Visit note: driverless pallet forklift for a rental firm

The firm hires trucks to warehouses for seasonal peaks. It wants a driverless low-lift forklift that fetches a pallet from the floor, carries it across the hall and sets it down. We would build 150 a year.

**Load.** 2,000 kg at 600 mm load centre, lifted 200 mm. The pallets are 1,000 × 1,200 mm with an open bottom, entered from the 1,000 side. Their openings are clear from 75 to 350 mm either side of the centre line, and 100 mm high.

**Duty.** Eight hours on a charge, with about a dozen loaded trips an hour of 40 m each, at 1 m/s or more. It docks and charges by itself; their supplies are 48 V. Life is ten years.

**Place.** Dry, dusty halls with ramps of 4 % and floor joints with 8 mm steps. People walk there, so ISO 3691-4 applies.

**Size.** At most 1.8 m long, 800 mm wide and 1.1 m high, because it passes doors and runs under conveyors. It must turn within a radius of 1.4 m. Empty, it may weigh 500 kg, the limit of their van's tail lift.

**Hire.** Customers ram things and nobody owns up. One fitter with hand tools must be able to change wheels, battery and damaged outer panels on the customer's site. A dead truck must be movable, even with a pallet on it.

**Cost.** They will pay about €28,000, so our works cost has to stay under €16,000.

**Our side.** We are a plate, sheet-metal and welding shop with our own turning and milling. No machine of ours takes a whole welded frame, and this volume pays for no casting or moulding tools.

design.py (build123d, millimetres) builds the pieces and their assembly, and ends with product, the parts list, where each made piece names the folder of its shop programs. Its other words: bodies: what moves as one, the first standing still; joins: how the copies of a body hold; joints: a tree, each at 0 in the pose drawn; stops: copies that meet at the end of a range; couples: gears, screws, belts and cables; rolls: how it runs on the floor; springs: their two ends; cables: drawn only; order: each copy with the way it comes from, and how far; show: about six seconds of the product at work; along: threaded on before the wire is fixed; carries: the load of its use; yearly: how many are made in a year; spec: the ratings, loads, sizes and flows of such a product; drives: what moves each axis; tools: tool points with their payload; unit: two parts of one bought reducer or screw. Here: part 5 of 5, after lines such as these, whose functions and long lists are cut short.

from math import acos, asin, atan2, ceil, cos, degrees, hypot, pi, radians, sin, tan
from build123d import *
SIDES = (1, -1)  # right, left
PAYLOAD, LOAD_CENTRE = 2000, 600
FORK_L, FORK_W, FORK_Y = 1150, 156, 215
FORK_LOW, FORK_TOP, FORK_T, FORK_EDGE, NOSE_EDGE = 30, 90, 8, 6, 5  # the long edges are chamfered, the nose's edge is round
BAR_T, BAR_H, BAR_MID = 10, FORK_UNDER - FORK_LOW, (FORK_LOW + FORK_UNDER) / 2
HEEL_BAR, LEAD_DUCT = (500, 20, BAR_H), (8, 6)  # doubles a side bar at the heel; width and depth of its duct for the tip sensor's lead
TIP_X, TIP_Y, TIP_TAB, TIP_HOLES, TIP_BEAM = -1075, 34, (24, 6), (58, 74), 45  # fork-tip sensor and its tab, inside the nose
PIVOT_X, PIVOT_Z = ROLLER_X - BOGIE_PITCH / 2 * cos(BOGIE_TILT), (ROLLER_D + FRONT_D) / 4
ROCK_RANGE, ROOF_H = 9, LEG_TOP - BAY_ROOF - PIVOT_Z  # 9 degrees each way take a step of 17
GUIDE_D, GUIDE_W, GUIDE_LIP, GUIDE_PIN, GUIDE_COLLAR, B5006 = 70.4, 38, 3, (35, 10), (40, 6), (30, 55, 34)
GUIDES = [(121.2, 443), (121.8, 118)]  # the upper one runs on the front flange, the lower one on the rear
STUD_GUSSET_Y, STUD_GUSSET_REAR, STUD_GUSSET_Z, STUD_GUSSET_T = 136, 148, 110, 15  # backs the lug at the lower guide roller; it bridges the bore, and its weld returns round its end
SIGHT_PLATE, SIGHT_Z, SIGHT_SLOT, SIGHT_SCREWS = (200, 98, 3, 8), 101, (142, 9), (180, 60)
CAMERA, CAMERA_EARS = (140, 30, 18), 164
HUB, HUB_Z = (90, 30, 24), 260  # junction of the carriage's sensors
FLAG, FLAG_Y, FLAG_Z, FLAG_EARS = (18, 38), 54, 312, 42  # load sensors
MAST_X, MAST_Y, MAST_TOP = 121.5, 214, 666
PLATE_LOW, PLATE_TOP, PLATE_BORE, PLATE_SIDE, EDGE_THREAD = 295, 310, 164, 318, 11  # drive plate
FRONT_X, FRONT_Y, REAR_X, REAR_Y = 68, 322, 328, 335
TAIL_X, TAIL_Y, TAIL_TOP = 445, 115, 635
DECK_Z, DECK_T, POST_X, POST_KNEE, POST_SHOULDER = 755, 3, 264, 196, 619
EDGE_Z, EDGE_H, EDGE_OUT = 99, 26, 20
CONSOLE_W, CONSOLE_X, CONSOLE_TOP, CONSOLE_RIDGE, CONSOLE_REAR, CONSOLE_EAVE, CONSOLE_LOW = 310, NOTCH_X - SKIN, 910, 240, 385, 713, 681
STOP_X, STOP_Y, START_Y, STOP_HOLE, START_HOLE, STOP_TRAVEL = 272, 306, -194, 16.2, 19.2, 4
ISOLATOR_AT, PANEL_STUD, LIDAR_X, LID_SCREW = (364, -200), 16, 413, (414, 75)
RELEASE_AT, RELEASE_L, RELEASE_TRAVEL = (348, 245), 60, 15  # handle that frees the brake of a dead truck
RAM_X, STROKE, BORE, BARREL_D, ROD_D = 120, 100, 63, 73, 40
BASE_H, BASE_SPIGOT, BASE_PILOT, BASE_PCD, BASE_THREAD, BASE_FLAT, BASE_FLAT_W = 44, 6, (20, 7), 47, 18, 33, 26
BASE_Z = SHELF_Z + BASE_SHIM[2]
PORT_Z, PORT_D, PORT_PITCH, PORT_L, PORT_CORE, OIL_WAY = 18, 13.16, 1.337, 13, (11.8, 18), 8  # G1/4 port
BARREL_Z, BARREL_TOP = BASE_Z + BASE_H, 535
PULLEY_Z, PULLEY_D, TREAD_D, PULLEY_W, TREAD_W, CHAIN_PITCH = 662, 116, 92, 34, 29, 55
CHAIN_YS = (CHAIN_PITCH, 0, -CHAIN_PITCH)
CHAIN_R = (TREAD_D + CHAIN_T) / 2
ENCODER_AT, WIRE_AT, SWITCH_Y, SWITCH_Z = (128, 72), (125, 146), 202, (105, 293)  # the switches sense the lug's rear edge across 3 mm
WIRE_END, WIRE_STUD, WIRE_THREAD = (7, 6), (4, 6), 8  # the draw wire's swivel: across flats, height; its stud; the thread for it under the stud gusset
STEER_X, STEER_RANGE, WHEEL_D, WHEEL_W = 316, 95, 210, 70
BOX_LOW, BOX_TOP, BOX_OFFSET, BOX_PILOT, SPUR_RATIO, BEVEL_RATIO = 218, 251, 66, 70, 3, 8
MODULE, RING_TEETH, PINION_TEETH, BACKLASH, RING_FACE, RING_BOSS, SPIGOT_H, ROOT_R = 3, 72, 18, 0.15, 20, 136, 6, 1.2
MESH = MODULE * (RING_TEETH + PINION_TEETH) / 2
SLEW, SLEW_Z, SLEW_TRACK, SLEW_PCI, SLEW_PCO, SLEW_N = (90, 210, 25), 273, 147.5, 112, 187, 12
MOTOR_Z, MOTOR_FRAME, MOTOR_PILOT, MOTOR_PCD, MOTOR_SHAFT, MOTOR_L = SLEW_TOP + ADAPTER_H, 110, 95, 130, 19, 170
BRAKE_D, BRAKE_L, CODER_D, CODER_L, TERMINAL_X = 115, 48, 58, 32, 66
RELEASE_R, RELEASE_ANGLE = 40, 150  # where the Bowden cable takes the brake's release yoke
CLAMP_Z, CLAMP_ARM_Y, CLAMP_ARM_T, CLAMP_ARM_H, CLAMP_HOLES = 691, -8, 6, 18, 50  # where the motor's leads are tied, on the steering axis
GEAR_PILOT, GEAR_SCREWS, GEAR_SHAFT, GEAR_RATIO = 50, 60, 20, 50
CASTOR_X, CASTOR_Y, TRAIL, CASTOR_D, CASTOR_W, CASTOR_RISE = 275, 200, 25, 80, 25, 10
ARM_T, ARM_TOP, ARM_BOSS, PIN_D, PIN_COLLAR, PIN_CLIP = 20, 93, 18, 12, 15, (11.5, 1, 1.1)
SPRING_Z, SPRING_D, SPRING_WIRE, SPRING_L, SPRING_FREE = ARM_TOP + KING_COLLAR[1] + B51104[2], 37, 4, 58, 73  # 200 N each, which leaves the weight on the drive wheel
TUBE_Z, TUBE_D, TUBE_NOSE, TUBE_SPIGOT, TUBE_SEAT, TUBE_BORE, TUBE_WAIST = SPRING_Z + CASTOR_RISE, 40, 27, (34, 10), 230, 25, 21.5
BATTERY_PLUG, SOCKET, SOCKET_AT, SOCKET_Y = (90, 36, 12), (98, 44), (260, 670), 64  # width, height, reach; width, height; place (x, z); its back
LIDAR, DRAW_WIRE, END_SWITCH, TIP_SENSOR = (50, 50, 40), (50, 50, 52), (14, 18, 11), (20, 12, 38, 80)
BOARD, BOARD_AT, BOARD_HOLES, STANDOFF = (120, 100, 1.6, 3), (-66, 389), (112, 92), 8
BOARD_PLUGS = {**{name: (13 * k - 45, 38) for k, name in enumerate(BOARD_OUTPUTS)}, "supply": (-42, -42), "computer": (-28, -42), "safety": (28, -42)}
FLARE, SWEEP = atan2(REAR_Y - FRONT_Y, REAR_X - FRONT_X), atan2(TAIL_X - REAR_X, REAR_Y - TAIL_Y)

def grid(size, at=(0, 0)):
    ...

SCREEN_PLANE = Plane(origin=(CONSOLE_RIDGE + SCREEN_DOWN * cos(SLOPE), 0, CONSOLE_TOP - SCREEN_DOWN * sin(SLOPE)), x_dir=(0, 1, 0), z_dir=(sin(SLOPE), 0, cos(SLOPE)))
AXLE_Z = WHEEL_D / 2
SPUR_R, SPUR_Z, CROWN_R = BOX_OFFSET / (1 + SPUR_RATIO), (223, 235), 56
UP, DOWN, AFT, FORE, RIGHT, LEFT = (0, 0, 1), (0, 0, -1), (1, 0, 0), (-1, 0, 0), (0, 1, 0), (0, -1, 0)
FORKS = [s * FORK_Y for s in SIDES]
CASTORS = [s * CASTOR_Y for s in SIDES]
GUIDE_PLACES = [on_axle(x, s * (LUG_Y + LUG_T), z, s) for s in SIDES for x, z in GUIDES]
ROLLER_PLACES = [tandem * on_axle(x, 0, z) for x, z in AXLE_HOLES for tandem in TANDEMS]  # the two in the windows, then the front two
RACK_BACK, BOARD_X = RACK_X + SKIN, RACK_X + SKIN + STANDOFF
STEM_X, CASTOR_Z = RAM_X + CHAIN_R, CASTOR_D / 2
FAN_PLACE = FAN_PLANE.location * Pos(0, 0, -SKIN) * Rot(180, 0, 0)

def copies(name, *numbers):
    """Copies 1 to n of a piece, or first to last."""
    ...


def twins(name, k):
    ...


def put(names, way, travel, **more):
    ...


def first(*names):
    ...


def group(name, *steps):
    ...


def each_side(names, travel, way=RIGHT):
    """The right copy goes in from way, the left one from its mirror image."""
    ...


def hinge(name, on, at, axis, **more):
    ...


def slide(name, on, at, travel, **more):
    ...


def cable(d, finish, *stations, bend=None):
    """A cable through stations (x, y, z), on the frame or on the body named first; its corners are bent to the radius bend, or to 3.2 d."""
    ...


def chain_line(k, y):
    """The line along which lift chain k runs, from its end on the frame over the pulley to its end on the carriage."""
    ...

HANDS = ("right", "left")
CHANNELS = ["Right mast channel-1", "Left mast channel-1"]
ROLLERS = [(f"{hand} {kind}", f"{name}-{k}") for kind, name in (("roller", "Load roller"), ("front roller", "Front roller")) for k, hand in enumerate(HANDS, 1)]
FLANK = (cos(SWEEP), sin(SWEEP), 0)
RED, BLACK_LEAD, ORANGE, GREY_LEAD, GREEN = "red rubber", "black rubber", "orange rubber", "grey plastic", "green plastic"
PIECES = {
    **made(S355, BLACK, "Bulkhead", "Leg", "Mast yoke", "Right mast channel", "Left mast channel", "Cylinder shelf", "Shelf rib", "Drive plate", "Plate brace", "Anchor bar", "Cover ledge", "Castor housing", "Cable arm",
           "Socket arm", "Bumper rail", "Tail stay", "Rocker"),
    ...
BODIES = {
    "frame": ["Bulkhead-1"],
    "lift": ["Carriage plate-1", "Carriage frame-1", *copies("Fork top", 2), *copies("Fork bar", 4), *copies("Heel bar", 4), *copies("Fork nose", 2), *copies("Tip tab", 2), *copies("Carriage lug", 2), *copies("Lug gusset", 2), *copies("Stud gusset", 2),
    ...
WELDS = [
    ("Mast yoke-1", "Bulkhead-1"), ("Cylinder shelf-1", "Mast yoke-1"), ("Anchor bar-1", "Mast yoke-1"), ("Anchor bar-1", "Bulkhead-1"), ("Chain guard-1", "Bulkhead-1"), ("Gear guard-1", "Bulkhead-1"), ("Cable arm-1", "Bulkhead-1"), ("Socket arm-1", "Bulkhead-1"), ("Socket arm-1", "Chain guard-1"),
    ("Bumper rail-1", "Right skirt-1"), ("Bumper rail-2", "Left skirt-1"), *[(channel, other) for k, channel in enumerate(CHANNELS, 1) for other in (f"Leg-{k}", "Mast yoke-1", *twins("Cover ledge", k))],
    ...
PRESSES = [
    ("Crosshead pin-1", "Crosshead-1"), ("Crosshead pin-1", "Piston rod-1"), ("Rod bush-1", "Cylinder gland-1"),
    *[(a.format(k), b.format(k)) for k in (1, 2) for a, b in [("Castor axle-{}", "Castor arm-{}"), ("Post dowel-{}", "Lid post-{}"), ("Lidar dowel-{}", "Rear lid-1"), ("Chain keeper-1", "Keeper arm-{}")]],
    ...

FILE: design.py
SNAPS = [("Piston seal-1", "Piston-1"), ("Guide ring-1", "Piston-1"), ("Rod wiper-1", "Cylinder gland-1"), *[(f"Pulley circlip-{k}", f"Pulley-{k}") for k in (1, 2, 3)],
         *[(f"Shaft circlip-{k}", "Pulley shaft-1") for k in (1, 2)], *[(f"Tandem circlip-{k}", f"Tandem pin-{k}") for k in (1, 2)], *[(f"Castor circlip-{k}", f"Castor axle-{(k + 1) // 2}") for k in (1, 2, 3, 4)],
         *[(f"{name} grommet-{k}", wall) for name, wall, count in (("Mast", "Mast yoke-1", 2), ("Wall", "Bulkhead-1", 1), ("Plate", "Drive plate-1", 2), ("Rack", "Control rack-1", 4), ("Lead", "Control rack-1", 4), ("Deck", "Deck plate-1", 1)) for k in range(1, count + 1)]]
CLAMPS = [(trim, "Control rack-1") for trim in copies("Rack trim", 2)]
GLUES = [p for k, hand in enumerate(HANDS, 1) for p in ((f"Light lens-{k}", f"{hand.title()} cover-1"), (f"LED strip-{k}", f"Light lens-{k}"))]  # acrylic foam tape
GLUES += [("Drive tyre-1", "Wheel rim-1")]  # a wheel maker casts the tread onto the blasted and primed rim

JOINTS = [
    slide("ram", "frame", (RAM_X, 0, BARREL_TOP), (0, STROKE)),
    slide("lift", "frame", (MAST_X, 0, GUIDES[0][1]), (0, 2 * STROKE)),
    *[hinge(f"pulley {k}", "ram", (RAM_X, y, PULLEY_Z), RIGHT) for k, y in enumerate(CHAIN_YS, 1)],
    *[hinge(f"guide {k}", "lift", (place * Pos(0, 0, GUIDE_COLLAR[1] + B5006[2] / 2)).position, RIGHT) for k, place in enumerate(GUIDE_PLACES, 1)],
    hinge("steering", "frame", (STEER_X, 0, SLEW_Z), UP, range=[-STEER_RANGE, STEER_RANGE]),
    hinge("traction", "steering", (STEER_X, 0, AXLE_Z), RIGHT),
    hinge("layshaft", "steering", (STEER_X, BOX_OFFSET, SPUR_Z[0]), UP),
    hinge("traction rotor", "steering", (STEER_X, 0, MOTOR_Z), UP),
    hinge("pinion", "frame", (STEER_X, -MESH, PLATE_TOP), UP),
    hinge("steering rotor", "frame", (STEER_X, -MESH, PLATE_TOP + 150), UP),
    *[hinge(f"{hand} tandem", "frame", (PIVOT_X, y, PIVOT_Z), RIGHT, range=[-ROCK_RANGE, ROCK_RANGE], holds_by="load") for hand, y in zip(HANDS, FORKS)],
    *[hinge(joint, f"{hand} tandem", place.position, RIGHT) for (joint, _), hand, place in zip(ROLLERS, 2 * HANDS, ROLLER_PLACES)],
    *[{**slide(f"{hand} castor", "frame", (CASTOR_X, y, TUBE_Z), (0, CASTOR_RISE)), "type": "turn-slide"} for hand, y in zip(HANDS, CASTORS)],
    *[hinge(f"castor wheel {2 * k + j + 1}", f"{hand} castor", (CASTOR_X + TRAIL, y + s * (ARM_T + CASTOR_W) / 2, CASTOR_Z), RIGHT) for k, (hand, y) in enumerate(zip(HANDS, CASTORS)) for j, s in enumerate(SIDES)],
    *[slide(f"{hand} stop", "frame", (STOP_X, s * STOP_Y, DECK_Z), (-STOP_TRAVEL, 0), holds_by=[f"Stop head-{k}", f"Stop button-{k}"]) for k, (hand, s) in enumerate(zip(HANDS, SIDES), 1)],
    slide("brake release", "frame", (*RELEASE_AT, TAIL_TOP), (0, RELEASE_TRAVEL), holds_by=["Release handle-1", "Release guide-1"]),
]


def bearing_steps(name, k, travel):
    """The two bearings of roller or pulley k, one from each side."""
    return each_side([[f"{name} outer ring-{j}", f"{name} inner ring-{j}"] for j in (2 * k - 1, 2 * k)], travel)


def chain_pinning(k):
    """Pins k to k + 2; the middle one goes in first, through its neighbour's hole."""
    return [put(f"Chain pin-{k + 1}", RIGHT, 105), *each_side([f"Chain pin-{k}", f"Chain pin-{k + 2}"], 50), {"put": copies("Split pin", 2 * k - 1, 2 * k + 4), "in_place": "opened"}]


# Frame, carriage and covers are welded and coated in their own bays before anything is fitted to them
# Every screw, cover pin and the threads of gland and piston rod go in with medium threadlocker, unless they have a lock nut
ORDER = [
    # Frame
    *[group(f"leg {k}", first(f"Leg-{k}"), put(channel, UP, 20)) for k, channel in enumerate(CHANNELS, 1)],
    first("Bulkhead-1"), put("Mast yoke-1", FORE, 30), put("@leg 1", FORE, 40), put("@leg 2", FORE, 40), put("Cylinder shelf-1", FORE, 40), put(copies("Shelf rib", 2), FORE, 40),
    group("plate", first("Drive plate-1"), put([*copies("Castor housing", 2), *copies("Tail stay", 2)], DOWN, 40), put(copies("Lid post", 2), UP, 20), put(copies("Plate brace", 2), DOWN, 20), put(copies("Brace screw", 4), UP, 35)),
    put("@plate", AFT, 40), put(copies("Plate screw", 4), FORE, 50),
    put("Anchor bar-1", FORE, 80), put("Chain guard-1", UP, 40), put("Gear guard-1", DOWN, 50), put(["Cable arm-1", "Socket arm-1"], AFT, 20), *each_side([twins("Cover ledge", k) for k in (1, 2)], 70),
    *[step for k in (1, 2) for step in (group(f"scanner {k}", first(f"Safety scanner-{k}"), put(copies("Scanner shim", 3 * k - 2, 3 * k), UP, 10)), put(f"@scanner {k}", DOWN, 40))], put(copies("Scanner screw", 6), DOWN, 20),
    put([*copies("Mast grommet", 2), "Wall grommet-1"], AFT, 35), put(copies("Plate grommet", 2), UP, 25),
    # Load rollers and castors
    *[step for k in (1, 2) for step in (
        *[group(f"roller {j}", first(ROLLERS[j - 1][1]), *bearing_steps("Roller", j, 20)) for j in (k, k + 2)],
        *[group(f"rocker {j}", first(f"Rocker-{j}"), put(f"Rocker bush-{j}", RIGHT, 15)) for j in (2 * k - 1, 2 * k)],
        group(f"tandem {k}", first(f"@rocker {2 * k}"), *[put(name, RIGHT, 90) for j in (k, k + 2) for name in (f"Load axle-{j}", f"Roller shim-{2 * j}", f"@roller {j}", f"Roller shim-{2 * j - 1}")], put(f"@rocker {2 * k - 1}", RIGHT, 15)),
        put(f"@tandem {k}", DOWN, 70), put(f"Tandem pin-{k}", RIGHT, 125), put(f"Tandem circlip-{k}", LEFT, 10),
        put(f"Castor bush-{2 * k - 1}", DOWN, 30), put(f"Castor bush-{2 * k}", UP, 110),
        group(f"castor {k}", first(f"Castor stem-{k}"), put(f"Castor arm-{k}", DOWN, 20), put(f"Castor axle-{k}", LEFT, 60), *each_side(twins("Castor wheel", k), 35), *each_side(twins("Castor circlip", k), 10),
              put(f"Thrust bearing-{k}", UP, 140), put(f"Castor spring-{k}", UP, 130)),
        put(f"@castor {k}", DOWN, 130), put(f"Stem washer-{k}", UP, 80), put(f"Stem screw-{k}", UP, 95))],
    *[put(name, AFT, 20) for name in (copies("Contactor", 2), "Main fuse-1", "Control fuse-1", "Converter-1", "Precharge unit-1", copies("Panel screw", 12))],
    # Drive unit
    put(["Slewing outer ring-1", "Slewing inner ring-1"], DOWN, 280), put(copies("Slewing screw", SLEW_N), DOWN, 30),
    group("wheel", first("Wheel rim-1"), put("Drive tyre-1", LEFT, 75)),
    group("drive", first("Gearbox housing-1", "Gearbox input-1", "Gearbox layshaft-1", "Gearbox output-1", *copies("Gearbox bearing cup", 2), *copies("Gearbox bearing cone", 2)),
          put("@wheel", LEFT, 110), put(copies("Wheel screw", 6), LEFT, 30), put("Gearbox hub-1", UP, 25), put("Hub screw-1", AFT, 12), put("Coupling spider-1", UP, 15), put("Ring gear-1", UP, 40)),
    put("@drive", DOWN, 300), put("Motor adapter-1", UP, 40), put(copies("Ring screw", SLEW_N), UP, 90),
    group("motor", first("Traction motor housing-1", "Traction stator-1", "Traction rotor-1", "Traction brake-1", "Traction brake disc-1", "Traction encoder-1"), put("Motor hub-1", DOWN, 40), put("Hub screw-2", AFT, 12)),
    put("@motor", UP, 60), put(copies("Motor screw", 4), UP, 30),
    put(["Steering gearmotor-1", "Steering output-1", "Steering rotor-1"], UP, 70), put(copies("Gearmotor screw", 4), UP, 30),
    put("Steering pinion-1", DOWN, 50), put("Pinion washer-1", DOWN, 10), put("Pinion screw-1", DOWN, 20),
    group("guard", first("Guard wall-1"), put("Guard floor-1", DOWN, 10)), {"put": ["@guard"], "path": [[0, -1, 0], [0, 0, -90], [0, 12, 0], [0, 0, -205]]}, put(copies("Guard screw", 2), LEFT, 15),
    put(["Charging block-1", *copies("Charging contact", 2)], AFT, 30), put(copies("Charger screw", 2), DOWN, 25),
    # Skirts: each comes off on two screws, which opens the way to wheel, castors and scanners
    *[step for k, (hand, s) in enumerate(zip(HANDS, SIDES), 1) for step in (
        group(f"{hand} skirt", first(f"{hand.title()} skirt-1"), put(f"Bumper rail-{k}", (-0.4, -s, 0), 40), put(f"{hand.title()} safety edge-1", (0.4, s, 0), 40),
              put(copies("Edge screw", 3 * k - 2, 3 * k - 1), (sin(FLARE), -s * cos(FLARE), 0), 15), put(f"Edge screw-{3 * k}", (-cos(SWEEP), -s * sin(SWEEP), 0), 15)),
        put(f"@{hand} skirt", (0, s, 0), 340))],
    put(copies("Bumper screw", 2), FORE, 150), *each_side(copies("Skirt screw", 2), 20, FLANK), *each_side(copies("Tow plug", 2), 20, FLANK),
    # Cylinder and carriage; the frame's chain anchors are locked once, while the recess is still empty
    put(copies("Anchor locknut", 3), UP, 15), {"put": copies("Chain anchor", 3), "path": [[0, 0, 70], [-130, 0, 0]]}, {"put": copies("Anchor nut", 3), "path": [[0, 0, -26], [-60, 0, 0]]},
    put(["Height encoder-1", *copies("End switch", 2)], FORE, 20), put(copies("Yoke screw", 6), FORE, 15),
    group("rod", first("Piston-1"), put("Piston seal-1", DOWN, 20), put("Guide ring-1", UP, 25), put("Piston rod-1", UP, 30)),
    group("gland", first("Cylinder gland-1"), put("Rod bush-1", UP, 55), put("Rod wiper-1", UP, 12)),
    group("cylinder", first("Cylinder base-1"), put("Cylinder barrel-1", UP, 15), put(["Port seal ring-1", "Port seal lip-1"], LEFT, 10), put("Burst valve-1", LEFT, 15), put("Breather-1", RIGHT, 10), put("@rod", UP, 230), put("@gland", UP, 125)),
    put(copies("Cylinder shim", 3), UP, 10), put("@cylinder", UP, 20), put(copies("Cylinder screw", 3), DOWN, 40),
    *[group(f"fork {k}", first(f"Fork top-{k}"), put(f"Tip tab-{k}", DOWN, 20), put(f"Fork nose-{k}", DOWN, 20), put(twins("Fork bar", k), DOWN, 20), put(twins("Heel bar", k), DOWN, 50)) for k in (1, 2)],

    group("carriage", first("Carriage plate-1"), put("@fork 1", DOWN, 70), put("@fork 2", DOWN, 70), put("Carriage frame-1", AFT, 40), put(copies("Carriage lug", 2), AFT, 60), put(copies("Lug gusset", 2), AFT, 120), put("Anchor block-1", AFT, 30), put("Chain guide-1", UP, 30),
          *each_side([twins("Guide stud", k) for k in (1, 2)], 15), put(copies("Stud gusset", 2), AFT, 120),
          *[step for k, way in enumerate((RIGHT, RIGHT, LEFT, LEFT), 1) for step in (
              group(f"guide {k}", first(f"Guide roller-{k}"), put([f"Guide outer ring-{k}", f"Guide inner ring-{k}"], -Vector(way), 40)), put(f"@guide {k}", way, 40),
              group(f"pad {k}", first(f"Thrust pad-{k}"), put(f"Pad shim-{k}", -Vector(way), 10)), put(f"@pad {k}", way, 15), put(f"Pad screw-{k}", way, 30))],
          put(["Pallet camera-1", "Sensor hub-1", *copies("Load sensor", 2)], AFT, 60), put(copies("Sensor screw", 8), AFT, 15), put("Sight plate-1", FORE, 10), put(copies("Sight screw", 4), FORE, 15),
          put(copies("Tip sensor", 2), DOWN, 45), put(copies("Tip screw", 4), AFT, 20), put("Wire end-1", DOWN, 10),
          {"put": copies("Chain adjuster", 3), "path": [[0, 0, 80], [40, 0, 0]]}, put(copies("Adjuster nut", 3), DOWN, 50), {"put": copies("Chain end", 4, 6), "in_place": "threaded"}, *chain_pinning(4)),
    put("@carriage", UP, 730), *each_side(copies("Mast stop", 2), 45),
    *[group(f"pulley {k}", first(f"Pulley-{k}"), put(f"Pulley circlip-{k}", RIGHT, 25), *bearing_steps("Pulley", k, 20), *each_side(copies("Pulley spacer", 2) if k == 2 else [], 10)) for k in (1, 2, 3)],
    group("crosshead", first("Crosshead-1"), put(copies("Keeper arm", 2), AFT, 20), put("@pulley 2", UP, 95), put("Pulley shaft-1", RIGHT, 120), put("Shaft screw-1", UP, 20),
          *each_side(copies("Pulley spacer", 3, 4), 45), *each_side(["@pulley 1", "@pulley 3"], 42), *each_side(copies("Shaft circlip", 2), 10)),
    put("@crosshead", UP, 30), put("Crosshead pin-1", FORE, 60),
    *[{"put": [f"Lift chain-{k}", f"Chain end-{k}"], "in_place": "threaded"} for k in (1, 2, 3)], *chain_pinning(1), put("Chain keeper-1", RIGHT, 110),
    # Power and controls
    put("Power pack-1", UP, 30), put(copies("Pack screw", 4), UP, 25), put(["Battery socket-1", *copies("Socket pole", 2)], RIGHT, 25), put(copies("Socket screw", 2), RIGHT, 15),
    group("controls", first("Control rack-1"), put([*copies("Unit bush", 6), *copies("Board bush", 4)], FORE, 10), put(copies("Lid bush", 2), DOWN, 8), put([*copies("Rack grommet", 4), *copies("Lead grommet", 4)], AFT, 12), *each_side(copies("Rack trim", 2), 10),
          put(["Traction drive-1", "Steering drive-1", "Safety controller-1"], AFT, 45), put(copies("Unit screw", 6), AFT, 12), put(copies("Board standoff", 4), AFT, 12), put("Output board-1", AFT, 20), put(copies("Board screw", 4), AFT, 10)),
    put("@controls", AFT, 50), put(copies("Rack screw", 2), UP, 20),
    group("lid", first("Rear lid-1"), put(copies("Lidar dowel", 2), UP, 15), put("Isolator-1", DOWN, 40), put("Isolator nut-1", UP, 35), put("Antenna-1", UP, 20), put("Antenna nut-1", DOWN, 20),
          put(["Release guide-1", "Release handle-1"], UP, 65), put("Release nut-1", DOWN, 60)),
    put(copies("Post dowel", 2), UP, 15), put("@lid", UP, 70), put([*copies("Post screw", 2), *copies("Lid screw", 2)], UP, 25), put("Navigation lidar-1", UP, 15), put(copies("Lidar screw", 2), UP, 12),
    # Covers
    group("deck", first("Deck plate-1"), put([*copies("Deck bush", 4), *copies("Console bush", 4)], DOWN, 10), put(copies("Deck lip", 2), DOWN, 20), put("Deck liner-1", DOWN, 20), put("Deck back-1", DOWN, 20), *each_side(["Right deck side-1", "Left deck side-1"], 30, (0, 0, -1)), put(copies("Deck foot", 2), DOWN, 20),
          put("Deck grommet-1", UP, 12), put([*copies("Stop button", 2), *copies("Stop head", 2), "Start button-1"], UP, 45), put([*copies("Stop nut", 2), "Start nut-1"], DOWN, 40), put(["Navigation computer-1", "Network switch-1"], UP, 20), put(copies("Deck screw", 4), UP, 12)),
    put("@deck", UP, 560), *[step for k in (1, 2, 3, 4) for step in (group(f"foot screw {k}", first(f"Foot screw-{k}"), put(f"Foot washer-{k}", UP, 20)), put(f"@foot screw {k}", DOWN, 20))],
    put("Flank screw-2", (FLANK[0], -FLANK[1], 0), 15),
    # The deck stays on from here: the battery goes in by its door, and each side cover comes off by itself
    put("Battery-1", RIGHT, 270), put(copies("Battery screw", 3), FORE, 25), put("Battery door-1", RIGHT, 50), put(["Flank screw-1", "Door screw-1"], FLANK, 15), put(copies("Cover pin", 2), UP, 20),
    *[step for k, (hand, s) in enumerate(zip(HANDS, SIDES), 1) for step in (
        group(f"{hand} bracket", first(f"Cover bracket-{k}"), put(twins("Cover bush", k), (0, s, 0), 10)),
        group(f"{hand} cover", first(f"{hand.title()} cover-1"), put(f"Cover tab-{k}", (0, -s, 0), 20), put(f"@{hand} bracket", (0, -s, 0), 20), put(f"Light lens-{k}", (0, s, 0), 10), put(f"LED strip-{k}", (sin(FLARE), -s * cos(FLARE), 0), 10)),
        {"put": [f"@{hand} cover"], "path": [[-12, 0, 0], [0, s * 130, 0]]}, put(twins("Cover screw", k), (0, -s, 0), 75))],
    group("rear", first("Rear cover-1"), put("Fan-1", (-cos(SWEEP), sin(SWEEP), 0), 30), put(copies("Fan screw", 4), (cos(SWEEP), -sin(SWEEP), 0), 15),
          *[{"put": [f"Fan nut-{k}"], "path": [list(Plane(FAN_PLACE).z_dir * 8), list(Plane(FAN_PLACE).y_dir * y)]} for k, (_, y) in enumerate(grid((30, 30)), 1)]),
    put("@rear", AFT, 130), *each_side([["Flank screw-3", "Flank screw-5"], ["Flank screw-4", "Flank screw-6"]], 15, FLANK), put(copies("Tail screw", 2), AFT, 15),
    group("console", first("Console shell-1"), put(copies("Display bush", 4), -SCREEN_PLANE.z_dir, 10), put("Console front-1", FORE, 15), *each_side(copies("Console cheek", 2), 15), put(copies("Console foot", 2), DOWN, 20), put("Speaker-1", FORE, 25), put(copies("Speaker screw", 4), AFT, 12), put(copies("Speaker nut", 4), FORE, 35)),
    put("@console", UP, 190), put(copies("Console screw", 4), UP, 120), put("Display-1", SCREEN_PLANE.z_dir, 30), put(copies("Display screw", 4), SCREEN_PLANE.z_dir, 12),
]


def plug(name):
    """Where a lead meets its plug on the output board."""
    return (BOARD_X + BOARD[2] + 2, *(a + b for a, b in zip(BOARD_AT, BOARD_PLUGS[name])))


def coil(shift, fixed):
    """A lead that winds 650 long round the motor's brake, from the terminal box up to its tie on the steering axis: full lock twists it 145 degrees a metre."""
    points = [(STEER_X + r * cos(radians(a)), r * sin(radians(a)), z) for r, a, z in COIL]
    line, side, steps = Spline(*points, tangents=(UP, UP), tangent_scalars=(1, 1)), Vector(RIGHT), 144
    stations = []
    for k in range(steps):
        way = line % (k / steps)
        side = (side - way * side.dot(way)).normalized()
        stations.append(["steering", [round(v, 1) for v in line @ (k / steps) + side * shift], [round(v, 3) for v in way]])
    return {**fixed, "through": stations[::8] + fixed["through"]}


def from_brake(fixed):
    """The Bowden cable rises from the brake's yoke, where its ferrule swivels, to the tie, in which it slides."""
    return {**fixed, "through": [["steering", RELEASE_EYE, list(UP)], *fixed["through"]]}


def hanging_loop(fixed, carried):
    """The carriage's lead hangs in a loop, whose bottom rises half as far as the forks."""
    (_, (rear, y, _), _), (_, (front, _, _), _) = fixed["through"][-1], carried["through"][0]
    r = (rear - front) / 2
    bottom = [["ram", [rear, y, LOOP_Z], list(DOWN)], ["ram", [rear - r, y, LOOP_Z - r], list(FORE)], ["ram", [front, y, LOOP_Z], list(UP)]]
    return {**fixed, "through": fixed["through"] + bottom + carried["through"]}


def on_lift(d, finish, *points):
    return cable(d, finish, *[("lift", *p) for p in points])


# Each is tied to the frame or its neighbours, 10 or more clear of what turns with the steering, and has a plug and a service loop where it goes to a cover; one tie and no such loop is drawn
LOOP_Z, LOOP_FRONT, COIL_SPREAD = 73, 64, 12
HOSE_BEND, BOWDEN_BEND = 55, 50  # bend radii; hose and conduit each bear 50
RELEASE_TIE_X = STEER_X - COIL_SPREAD - 8
RELEASE_EYE = [STEER_X + RELEASE_R * cos(radians(RELEASE_ANGLE)), RELEASE_R * sin(radians(RELEASE_ANGLE)), MOTOR_Z + MOTOR_L + BRAKE_L + 5]  # the Bowden cable's end
COIL = [*[(TERMINAL_X, a, z) for a, z in ((0, 486), (5, 513), (20, 532), (45, 542), (90, 544), (150, 557), (210, 559), (270, 561), (330, 563))],
        (63, 390, 568), (54, 430, 584), (35, 470, 611), (14, 505, 639), (0, 0, CLAMP_Z - 10)]  # radius, angle, height
HUB_TOP, HUB_SIDE, TIP_LEAD_Y = HUB_Z + HUB[1] / 2, HUB[0] / 2, FORK_Y - FORK_W / 2 + BAR_T + LEAD_DUCT[1] / 2
CABLES = [
    *[chain_line(k, y) for k, y in enumerate(CHAIN_YS, 1)],
    cable(12, BLACK_LEAD, (RAM_X, -BASE_FLAT - 42, BASE_Z + PORT_Z), (RAM_X, -110, BASE_Z + PORT_Z), (160, -147, 322), (228, -188, 354), (228, -188, 484), bend=HOSE_BEND),  # compact hydraulic hose DN6 to SAE 100R17, 210 bar
    cable(1, "steel", (*WIRE_AT, ENCODER_AT[1] + DRAW_WIRE[0] / 2), ("lift", *WIRE_AT, STUD_GUSSET_Z - WIRE_END[1])),  # the height encoder's wire
    # 48 V
    cable(8, RED, (224, SOCKET_Y, 681), (224, -4, 681), (224, -4, 605), (224, -116.5, 605)),  # battery plus to fuse
    cable(8, RED, (224, -163.5, 605), (224, -200, 605), (224, -200, 525), (280, -200, 525), (280, -200, 581), (342, -200, 581)),  # fuse to isolator
    cable(8, RED, (360, -188, 569), (360, -188, 477), (360, -100, 477), (252, -100, 477), (252, -156, 477), (252, -156, 529)),  # isolator to main contactor
    cable(8, RED, (252, -120, 533), (252, -84, 533), (252, -84, 461), (252, -120, 461)),  # main contactor to pump contactor
    cable(8, RED, (252, -160, 461), (252, -200, 461), (356, -200, 461), (356, -96, 461), (276, -96, 461), (276, -160, 461), (276, -160, 649), (276, -195, 649)),  # pump contactor to pump
    cable(8, BLACK_LEAD, (244, -195, 661), (244, SOCKET_Y, 661)),  # pump to battery minus
    cable(8, RED, (252, -128, 541), (252, -128, 609), (340, -106, 609), (426, -106, 609), (426, -56, 609), (411, -32, 609), (411, 20, 609), (411, 20, 575)),  # main contactor to traction drive
    cable(8, BLACK_LEAD, (420, 20, 575), (420, 20, 609), (420, -30, 609), (435, -54, 609), (435, -126, 609), (340, -126, 609), (236, -140, 609), (236, -140, 669), (236, SOCKET_Y, 669)),  # traction drive to battery minus
    cable(8, RED, (252, -152, 541), (252, -152, 633), (308, -152, 633), (308, -152, 577), (220, -152, 577)),  # main contactor to control fuse
    cable(4, RED, (220, -122, 577), (220, -80, 577), (220, -80, 409), (220, -102, 409)),  # control fuse to converter
    cable(4, BLACK_LEAD, (204, -102, 405), (204, 4, 405), (204, 4, 661), (236, 4, 661), (236, SOCKET_Y, 661)),  # converter to battery minus
    cable(4, RED, (220, -128, 577), (244, -128, 577), (244, -128, 609), (244, -200, 609), (244, -200, 641), (244, -156, 641), (224, -156, 641)),  # control fuse to precharge
    cable(4, RED, (224, -128, 641), (284, -128, 641), (284, -160, 641), (284, -160, 537), (284, -124, 537), (252, -124, 537)),  # precharge to the main contactor's outlet
    cable(6, RED, (424, 65, 277), (424, 120, 277), (372, 120, 277), (372, 188, 277), (372, 188, 321), (328, 188, 321), (328, 188, 617), (328, 104, 617), (328, 104, 657), (336, 40, 657), (288, 40, 657), (288, SOCKET_Y, 657)),  # charging plus
    cable(6, BLACK_LEAD, (424, -65, 277), (424, -120, 277), (380, -120, 277), (380, -196, 277), (380, -196, 317), (200, -196, 317), (200, -196, 625), (200, -20, 625), (200, -20, 677), (264, -20, 677), (264, SOCKET_Y, 677)),  # charging minus
    *[cable(d, finish, (412, 16, z), (412, -20, z)) for d, finish, z in ((5, RED, 561), (5, BLACK_LEAD, 549), (4, GREY_LEAD, 497))],  # on to the steering drive: plus, minus, CAN with safe torque off
    # Motors
    coil(0, cable(14, ORANGE, (STEER_X, 0, CLAMP_Z - 6), (STEER_X, 0, 737), (355, 84, 737), (355, 84, 557), (RACK_BACK, 84, 557))),  # traction motor: three loose 10 mm2 cores in a sleeve
    coil(COIL_SPREAD, cable(5, GREY_LEAD, (STEER_X - COIL_SPREAD, 0, CLAMP_Z - 6), (304, 0, 725), (336, 0, 725), (336, 120, 725), (336, 120, 609), (376, 126, 609), (420, 126, 609), (420, 126, 409), (420, 100, 409))),  # traction encoder, to the safety controller
    coil(-COIL_SPREAD, cable(4, GREY_LEAD, (STEER_X + COIL_SPREAD, 0, CLAMP_Z - 6), (328, 0, 717), (372, 0, 717), (372, 0, 641), (372, -72, 641), (372, -72, 589), (436, -72, 589), (436, -72, 427), plug("brake"))),  # traction brake
    from_brake(cable(5, "black plastic", (RELEASE_TIE_X, 0, CLAMP_Z - 6), (RELEASE_TIE_X, 0, 741), (358, 100, 741), (358, 100, 505), (*RELEASE_AT, 505), (*RELEASE_AT, TAIL_TOP - RELEASE_L), bend=BOWDEN_BEND)),  # Bowden cable, brake to release handle
    cable(2, "black plastic", *[(STEER_X + i * CLAMP_HOLES / 2, y, CLAMP_Z) for i, y in ((0, -22), (-1, -22), (-1, 9), (1, 9), (1, -22), (0.1, -22))]),  # tie round these four
    cable(5, GREY_LEAD, (412, 24, 415), (412, 24, 445)),  # traction encoder, looped on to its drive
    cable(7, ORANGE, (359, -132, 501), (392, -132, 501), (392, -132, 549), (344, -132, 549), (344, -180, 549), (408, -180, 549), (408, -96, 549)),  # steering motor
    cable(5, GREY_LEAD, (353, -136, 533), (388, -136, 533), (388, -80, 533), (388, -80, 457), (420, -80, 457), (420, -80, 409), (420, 16, 409)),  # steering encoder, to the safety controller
    # 24 V and the output board
    cable(4, GREY_LEAD, (204, -102, 409), (204, -68, 409), (204, -68, 453), (204, -100, 453), (392, -100, 453), (392, -68, 453), (436, -68, 453), (436, -68, 347), (436, -108, 347), plug("supply")),  # 24 V to the output board
    cable(4, GREY_LEAD, plug("computer"), (436, -94, 347), (436, -94, 317), (436, -64, 317), (436, -64, 601), (368, -64, 601), (368, -64, 645), (368, -4, 645), (368, -4, 729), (292, -4, 729), (292, -4, 765), (270, -4, 765)),  # 24 V to the computer
    cable(4, GREY_LEAD, plug("main contactor"), (440, -111, 427), (440, -60, 427), (440, -60, 461), (440, -92, 461), (336, -92, 461), (336, -92, 513), (232, -92, 513), (232, -112, 513)),  # main contactor's coil and mirror contact
    cable(4, GREY_LEAD, plug("pump contactor"), (440, -98, 427), (440, -98, 477), (408, -98, 477), (408, -148, 477), (408, -148, 445), (352, -148, 445), (352, -92, 445), (232, -92, 445), (232, -112, 445)),  # pump contactor's coil and mirror contact
    cable(4, GREY_LEAD, plug("lowering valve"), (436, -85, 427), (436, -85, 465), (396, -85, 465), (396, -152, 465), (360, -152, 465), (360, -152, 433), (360, -188, 433), (360, -188, 493), (360, -252, 493), (341, -252, 493)),  # lowering valve
    cable(4, GREY_LEAD, plug("precharge"), (436, -59, 427), (436, -59, 593), (392, -59, 593), (392, -144, 593), (256, -144, 593), (256, -144, 673), (212, -144, 673), (212, -144, 653)),  # precharge coil
    cable(4, GREY_LEAD, plug("fan"), (440, -46, 427), (440, -46, 481), (408, -46, 481), (408, -176, 481), (368, -176, 481), (368, -228, 481), (368, -228, 450)),  # fan
    cable(4, GREY_LEAD, plug("left light"), (436, -33, 427), (436, -33, 597), (386, -33, 597), (386, -88, 597), (320, -120, 597), (320, -120, 745), (320, -276, 745), (92, -278, 745), (92, -278, 333), (92, -319, 333)),  # left light bar
    cable(4, GREY_LEAD, plug("right light"), (436, -20, 427), (436, -20, 592), (436, 60, 592), (436, 106, 609), (332, 106, 609), (332, 106, 733), (208, 106, 733), (208, 278, 733), (92, 278, 733), (92, 278, 333), (92, 319, 333)),  # right light bar
    # Safety circuit
    cable(5, GREY_LEAD, plug("safety"), (436, -38, 347), (436, 12, 347), (436, 12, 437), (436, 44, 437), (392, 44, 437), (392, 76, 437), (424, 76, 437), (424, 76, 415)),  # board to safety controller
    cable(4, GREY_LEAD, (408, 96, 415), (408, 96, 445)),  # safe torque off
    cable(4, GREY_LEAD, (416, 100, 385), (416, 150, 385), (392, 190, 385), (374, 226, 385), (374, 226, 585), (348, 226, 585), (348, 240, 585)),  # the release handle's contact
    cable(4, GREY_LEAD, (412, 80, 415), (412, 80, 433), (384, 80, 433), (362, 114, 433), (362, 114, 700), (320, 114, 725), (320, 280, 725), (272, 280, 725), (272, 299, 725)),  # right stop button
    cable(4, GREY_LEAD, (416, 16, 405), (416, -104, 405), (416, -104, 581), (416, -148, 581), (320, -148, 581), (320, -148, 725), (320, -280, 725), (272, -280, 725), (272, -299, 725)),  # left stop button
    cable(4, GREY_LEAD, (420, 16, 401), (420, -104, 401), (420, -104, 586), (420, -152, 586), (316, -152, 586), (316, -152, 729), (316, -194, 729), (280, -194, 729)),  # start button
    cable(5, GREY_LEAD, (408, 100, 329), (408, 176, 329), (372, 176, 329), (372, 212, 329), (372, 212, 289), (300, 212, 289), (300, 212, 257), (300, 242, 257)),  # right scanner
    cable(5, GREY_LEAD, (408, 20, 415), (408, 20, 445), (408, -176, 445), (372, -176, 445), (372, -176, 325), (372, -212, 325), (372, -212, 273), (308, -212, 273), (308, -242, 273)),  # left scanner
    cable(4, GREY_LEAD, (408, 100, 337), (408, 152, 337), (356, 152, 337), (356, 196, 337), (356, 196, 289), (356, 146, 289), (204, 146, 289), (204, 146, 99), (204, 328.5, 99)),  # right safety edge
    cable(4, GREY_LEAD, (416, 16, 337), (416, -148, 337), (360, -148, 337), (360, -188, 337), (360, -188, 281), (360, -236, 281), (204, -236, 281), (204, -236, 99), (204, -328.5, 99)),  # left safety edge
    cable(4, GREY_LEAD, (416, 100, 341), (416, 148, 341), (360, 148, 341), (360, 196, 341), (360, 196, 289), (360, 132, 289), (200, 132, 289), (200, 132, 201), (164, 132, 201), (164, 160, 160), (164, 160, 105), (164, 193, 105)),  # lower end switch
    cable(4, GREY_LEAD, (408, 100, 345), (408, 152, 345), (356, 152, 345), (356, 200, 345), (356, 200, 285), (356, 128, 285), (200, 128, 285), (200, 128, 205), (164, 128, 205), (164, 128, 260), (164, 170, 260), (164, 170, 293), (164, 193, 293)),  # upper end switch
    # Data; each lead also carries 24 V
    cable(5, GREEN, (232, 60, 765), (232, 96, 765)),  # computer to switch
    cable(5, GREEN, (412, 88, 415), (412, 88, 437), (344, 88, 437), (344, 88, 725), (344, 132, 725), (344, 132, 765), (258, 132, 765)),  # safety controller to switch
    cable(5, GREEN, (LIDAR_X + 15, 0, TAIL_TOP), (428, 0, 601), (428, 48, 601), (368, 48, 601), (368, 48, 641), (368, 140, 641), (336, 140, 641), (336, 140, 765), (258, 140, 765)),  # lidar
    cable(4, GREY_LEAD, (270, -8, 765), (296, -8, 765), (296, -8, 705), (364, -8, 705), (364, -8, 641), (364, -60, 641), (364, -60, 597), (408, -60, 597), (408, -60, 575)),  # CAN to the drives
    cable(4, GREY_LEAD, (270, 48, 765), (292, 48, 765), (292, 48, 681), (292, SOCKET_Y, 681)),  # CAN to the battery
    cable(4, GREY_LEAD, (270, 20, 765), (300, 20, 765), (300, 124, 765), (334, 124, 765), (334, 124, 615), (332, 192, 615), (332, 192, 325), (380, 192, 325), (380, 192, 289), (380, 116, 289), (200, 116, 289), (200, 116, 201), (154, 116, 201), (154, 116, 97)),  # CAN to the height encoder
    cable(4, GREY_LEAD, (270, -52, 765), (300, -52, 765), (300, -52, 665), (300, -88, 665), (351, -88, 665)),  # speaker
    cable(4, BLACK_LEAD, (270, 32, 765), (300, 32, 765), (300, 32, 712), (344, 60, 712), (344, 60, 597), (344, 170, 597), (364, 200, 597), (364, 200, 619)),  # antenna
    cable(5, GREY_LEAD, (310, 44, 781), (298, 44, 772), (270, 44, 772)),  # display
    # Carriage
    hanging_loop(cable(7, GREEN, (258, 108, 765), (292, 108, 765), (292, 16, 765), (292, 16, 709), (292, -208, 709), (292, -208, 329), (364, -208, 329), (364, -208, 281), (300, -208, 281), (300, -208, 209), (300, -128, 209), (144, -128, 209), (144, -128, 177)),
                 on_lift(7, GREEN, (LOOP_FRONT, -128, LOOP_Z + 10), (LOOP_FRONT, -128, 267), (LOOP_FRONT, -84, 267), (35, -70, 267), (35, -HUB_SIDE, 267))),  # switch to sensor hub
    hanging_loop(cable(5, GREY_LEAD, (408, 16, 329), (408, -184, 329), (372, -184, 329), (372, -184, 289), (292, -184, 289), (292, -184, 201), (292, -116, 201), (144, -116, 201), (144, -116, 177)),
                 on_lift(5, GREY_LEAD, (LOOP_FRONT, -116, LOOP_Z + 10), (LOOP_FRONT, -116, 253), (35, -70, 253), (35, -HUB_SIDE, 253))),  # safety controller to the tip sensors, through the hub
    on_lift(6, GREEN, (36, CAMERA[0] / 2, SIGHT_Z), (36, 96, SIGHT_Z), (56, 96, 145), (56, 96, 241), (35, 72, HUB_Z), (35, HUB_SIDE, HUB_Z)),  # pallet camera
    *[on_lift(4, GREY_LEAD, (26, s * (FLAG_Y - FLAG[0] / 2), 298), (26, s * 24, 298), (26, s * 24, HUB_TOP)) for s in SIDES],  # load sensors
    *[on_lift(4, GREY_LEAD, (TIP_X + TIP_TAB[1] + TIP_SENSOR[1], s * FORK_Y + TIP_Y, TIP_BEAM), (-1020, s * FORK_Y + TIP_Y, TIP_BEAM), (-920, s * TIP_LEAD_Y, BAR_MID), (60, s * TIP_LEAD_Y, BAR_MID), (56, s * 107, BAR_MID),
              (56, s * 107, 289), (38, s * 76, 289), (38, s * 38, 289), (38, s * 38, HUB_TOP)) for s in SIDES],  # tip sensors, inside the forks
]
RAM_RATED = 48000  # N: 1.5 kW x 0.8 at 25 mm/s

product = {
    "name": "Driverless pallet forklift",
    "yearly": 150,
    "pieces": PIECES,
    "bodies": BODIES,
    "joins": [[*two, how] for how, pairs in (("weld", WELDS), ("press", PRESSES), ("snap", SNAPS), ("clamp", CLAMPS), ("glue", GLUES)) for two in pairs],
    "joints": JOINTS,
    "stops": [{"joint": "ram", "at": 0, "between": ["Piston-1", "Cylinder base-1"]}, {"joint": "ram", "at": STROKE, "between": ["Piston-1", "Cylinder gland-1"]},
              *[{"joint": f"{hand} tandem", "at": s * ROCK_RANGE, "between": [f"Rocker-{2 * k - 1}", f"Leg-{k}"]} for k, hand in enumerate(HANDS, 1) for s in SIDES]],
    "couples": [
        {"follows": "lift", "drive": "ram", "ratio": 2, "cable": True},
        *[{"follows": f"pulley {k}", "drive": "ram", "ratio": degrees(1 / CHAIN_R), "cable": True} for k in (1, 2, 3)],
        *[{"follows": f"guide {k}", "drive": "lift", "friction": True, "between": [f"Guide roller-{k}", CHANNELS[(k - 1) // 2]]} for k in (1, 2, 3, 4)],
        {"follows": "pinion", "drive": "steering", "ratio": -RING_TEETH / PINION_TEETH, "between": ["Steering pinion-1", "Ring gear-1"]},
        {"follows": "steering rotor", "drive": "pinion", "ratio": GEAR_RATIO, "between": ["Steering rotor-1", "Steering output-1"], "unit": True},
        {"follows": "layshaft", "drive": "traction", "ratio": BEVEL_RATIO, "between": ["Gearbox layshaft-1", "Gearbox output-1"], "unit": True},
        {"follows": "traction rotor", "drive": "layshaft", "ratio": -SPUR_RATIO, "between": ["Gearbox input-1", "Gearbox layshaft-1"], "unit": True},
    ],
    "springs": [{"copy": f"Castor spring-{k}", "from": [f"{hand} castor", [CASTOR_X, y, SPRING_Z]], "to": ["frame", [CASTOR_X, y, SPRING_Z + SPRING_L]]} for k, (hand, y) in enumerate(zip(HANDS, CASTORS), 1)],
    "rolls": {"along": list(AFT), "driven_by": "traction",
              "wheels": [["traction", "Drive tyre-1"], *[list(roller) for roller in ROLLERS], *[[f"castor wheel {k}", f"Castor wheel-{k}"] for k in (1, 2, 3, 4)]]},
    "drives": [
        {"joint": "traction", "by": ["Traction stator-1", "Traction rotor-1"], "rated": 170, "peak": 400, "speed": 625, "brake": True},  # 7.6 N m x 24 x 0.94; the brake gives 384 N m, 15 % of the laden weight; the tyre's grip rates it for slopes of 5 %
        {"joint": "steering", "by": ["Steering gearmotor-1", "Steering rotor-1"], "rated": 215, "peak": 430, "speed": 60},  # 1.27 N m x 200 x 0.85
        {"joint": "ram", "by": ["Cylinder barrel-1", "Piston-1"], "rated": RAM_RATED, "peak": 49800, "speed": 25, "brake": True},
    ],
    "tools": [{"on": "Fork top-1", "at": [-LOAD_CENTRE, 0, FORK_TOP], "payload_kg": PAYLOAD}],
    "carries": [{"on": copies("Fork top", 2), "newtons": 9.81 * PAYLOAD}],
    # Rails. 48 V from the battery, 100 A slow fuse, isolator and main contactor: traction drive (50 A, 125 A peak), pump contactor and pump (42 A) on 16 mm2; steering drive (12 A, 30 A peak) on 6 mm2 links.
    # Precharge, from the 10 A control fuse through 47 ohm (1.1 A): the main contactor closes only when the drives report 90 % of the battery's volts, after about 0.5 s.
    # Charging, 50 A on 10 mm2, goes to the battery's own fused port, which the BMS closes only when docked: the contacts are dead otherwise.
    # 24 V, 10 A, from the converter, fed through the control fuse ahead of the main contactor: output board, safety controller, computer, network switch and sensors.
    # Traction motor: traction drive, orange lead; its encoder: safety controller, and on to the drive; its brake: output board. Steering motor: steering drive, hybrid lead; its absolute encoder: safety controller.
    # Output board: both contactors, precharge, lowering valve and brake (2.8 A, 4 A fuse) behind two force-guided relays; light bars and fan. Relays and contactors report back through their break contacts.
    # Safety controller: both stop buttons, start button, scanners, safety edges, end switches, tip sensors and both encoders. Computer: lidar, camera, display, speaker, antenna, and CAN to drives, height encoder and battery.
    # It switches the scanners' fields with speed and steering angle: 0.3 m at 0.3 m/s, up to 1.4 m at 1.15 m/s, where the laden truck stops in 0.61 m on the level and 1.23 m down 5 % with a worn brake.
    # It holds forks-first travel, where the scanners are blind, to the 0.3 m/s of ISO 3691-4, and keeps the drives off while the brake's release handle is pulled.
    "cables": CABLES,
    "order": ORDER,
    "show": [
        {"move": {"steering": 70}, "seconds": 0.7}, {"move": {"steering": -70}, "seconds": 1}, {"move": {"steering": 0}, "seconds": 0.7},
        {"move": {"traction": -300}, "seconds": 1.2}, {"move": {"ram": STROKE}, "seconds": 1.5}, {"move": {"traction": 0}, "seconds": 1.2}, {"move": {"ram": 0}, "seconds": 1.2},
    ],
    "spec": {
        "size": [FORK_L + TAIL_X + EDGE_OUT, 2 * (REAR_Y + EDGE_OUT), CONSOLE_TOP],
        "grams": 400000,
        "volts": 48, "run_hours": 8,
        "work": [{"drive": "ram", "by": "fluid", "out": "lift", "travel": 2 * STROKE, "newtons": 9.81 * PAYLOAD, "rated": RAM_RATED}],
        "loads": [{"on": name, "newtons": 9.81 * PAYLOAD / 2, "way": list(DOWN), "at": [-LOAD_CENTRE, y, FORK_TOP]} for name, y in zip(copies("Fork top", 2), FORKS)] + [{"in": "Cylinder barrel-1", "bar": 160}],
    },
}
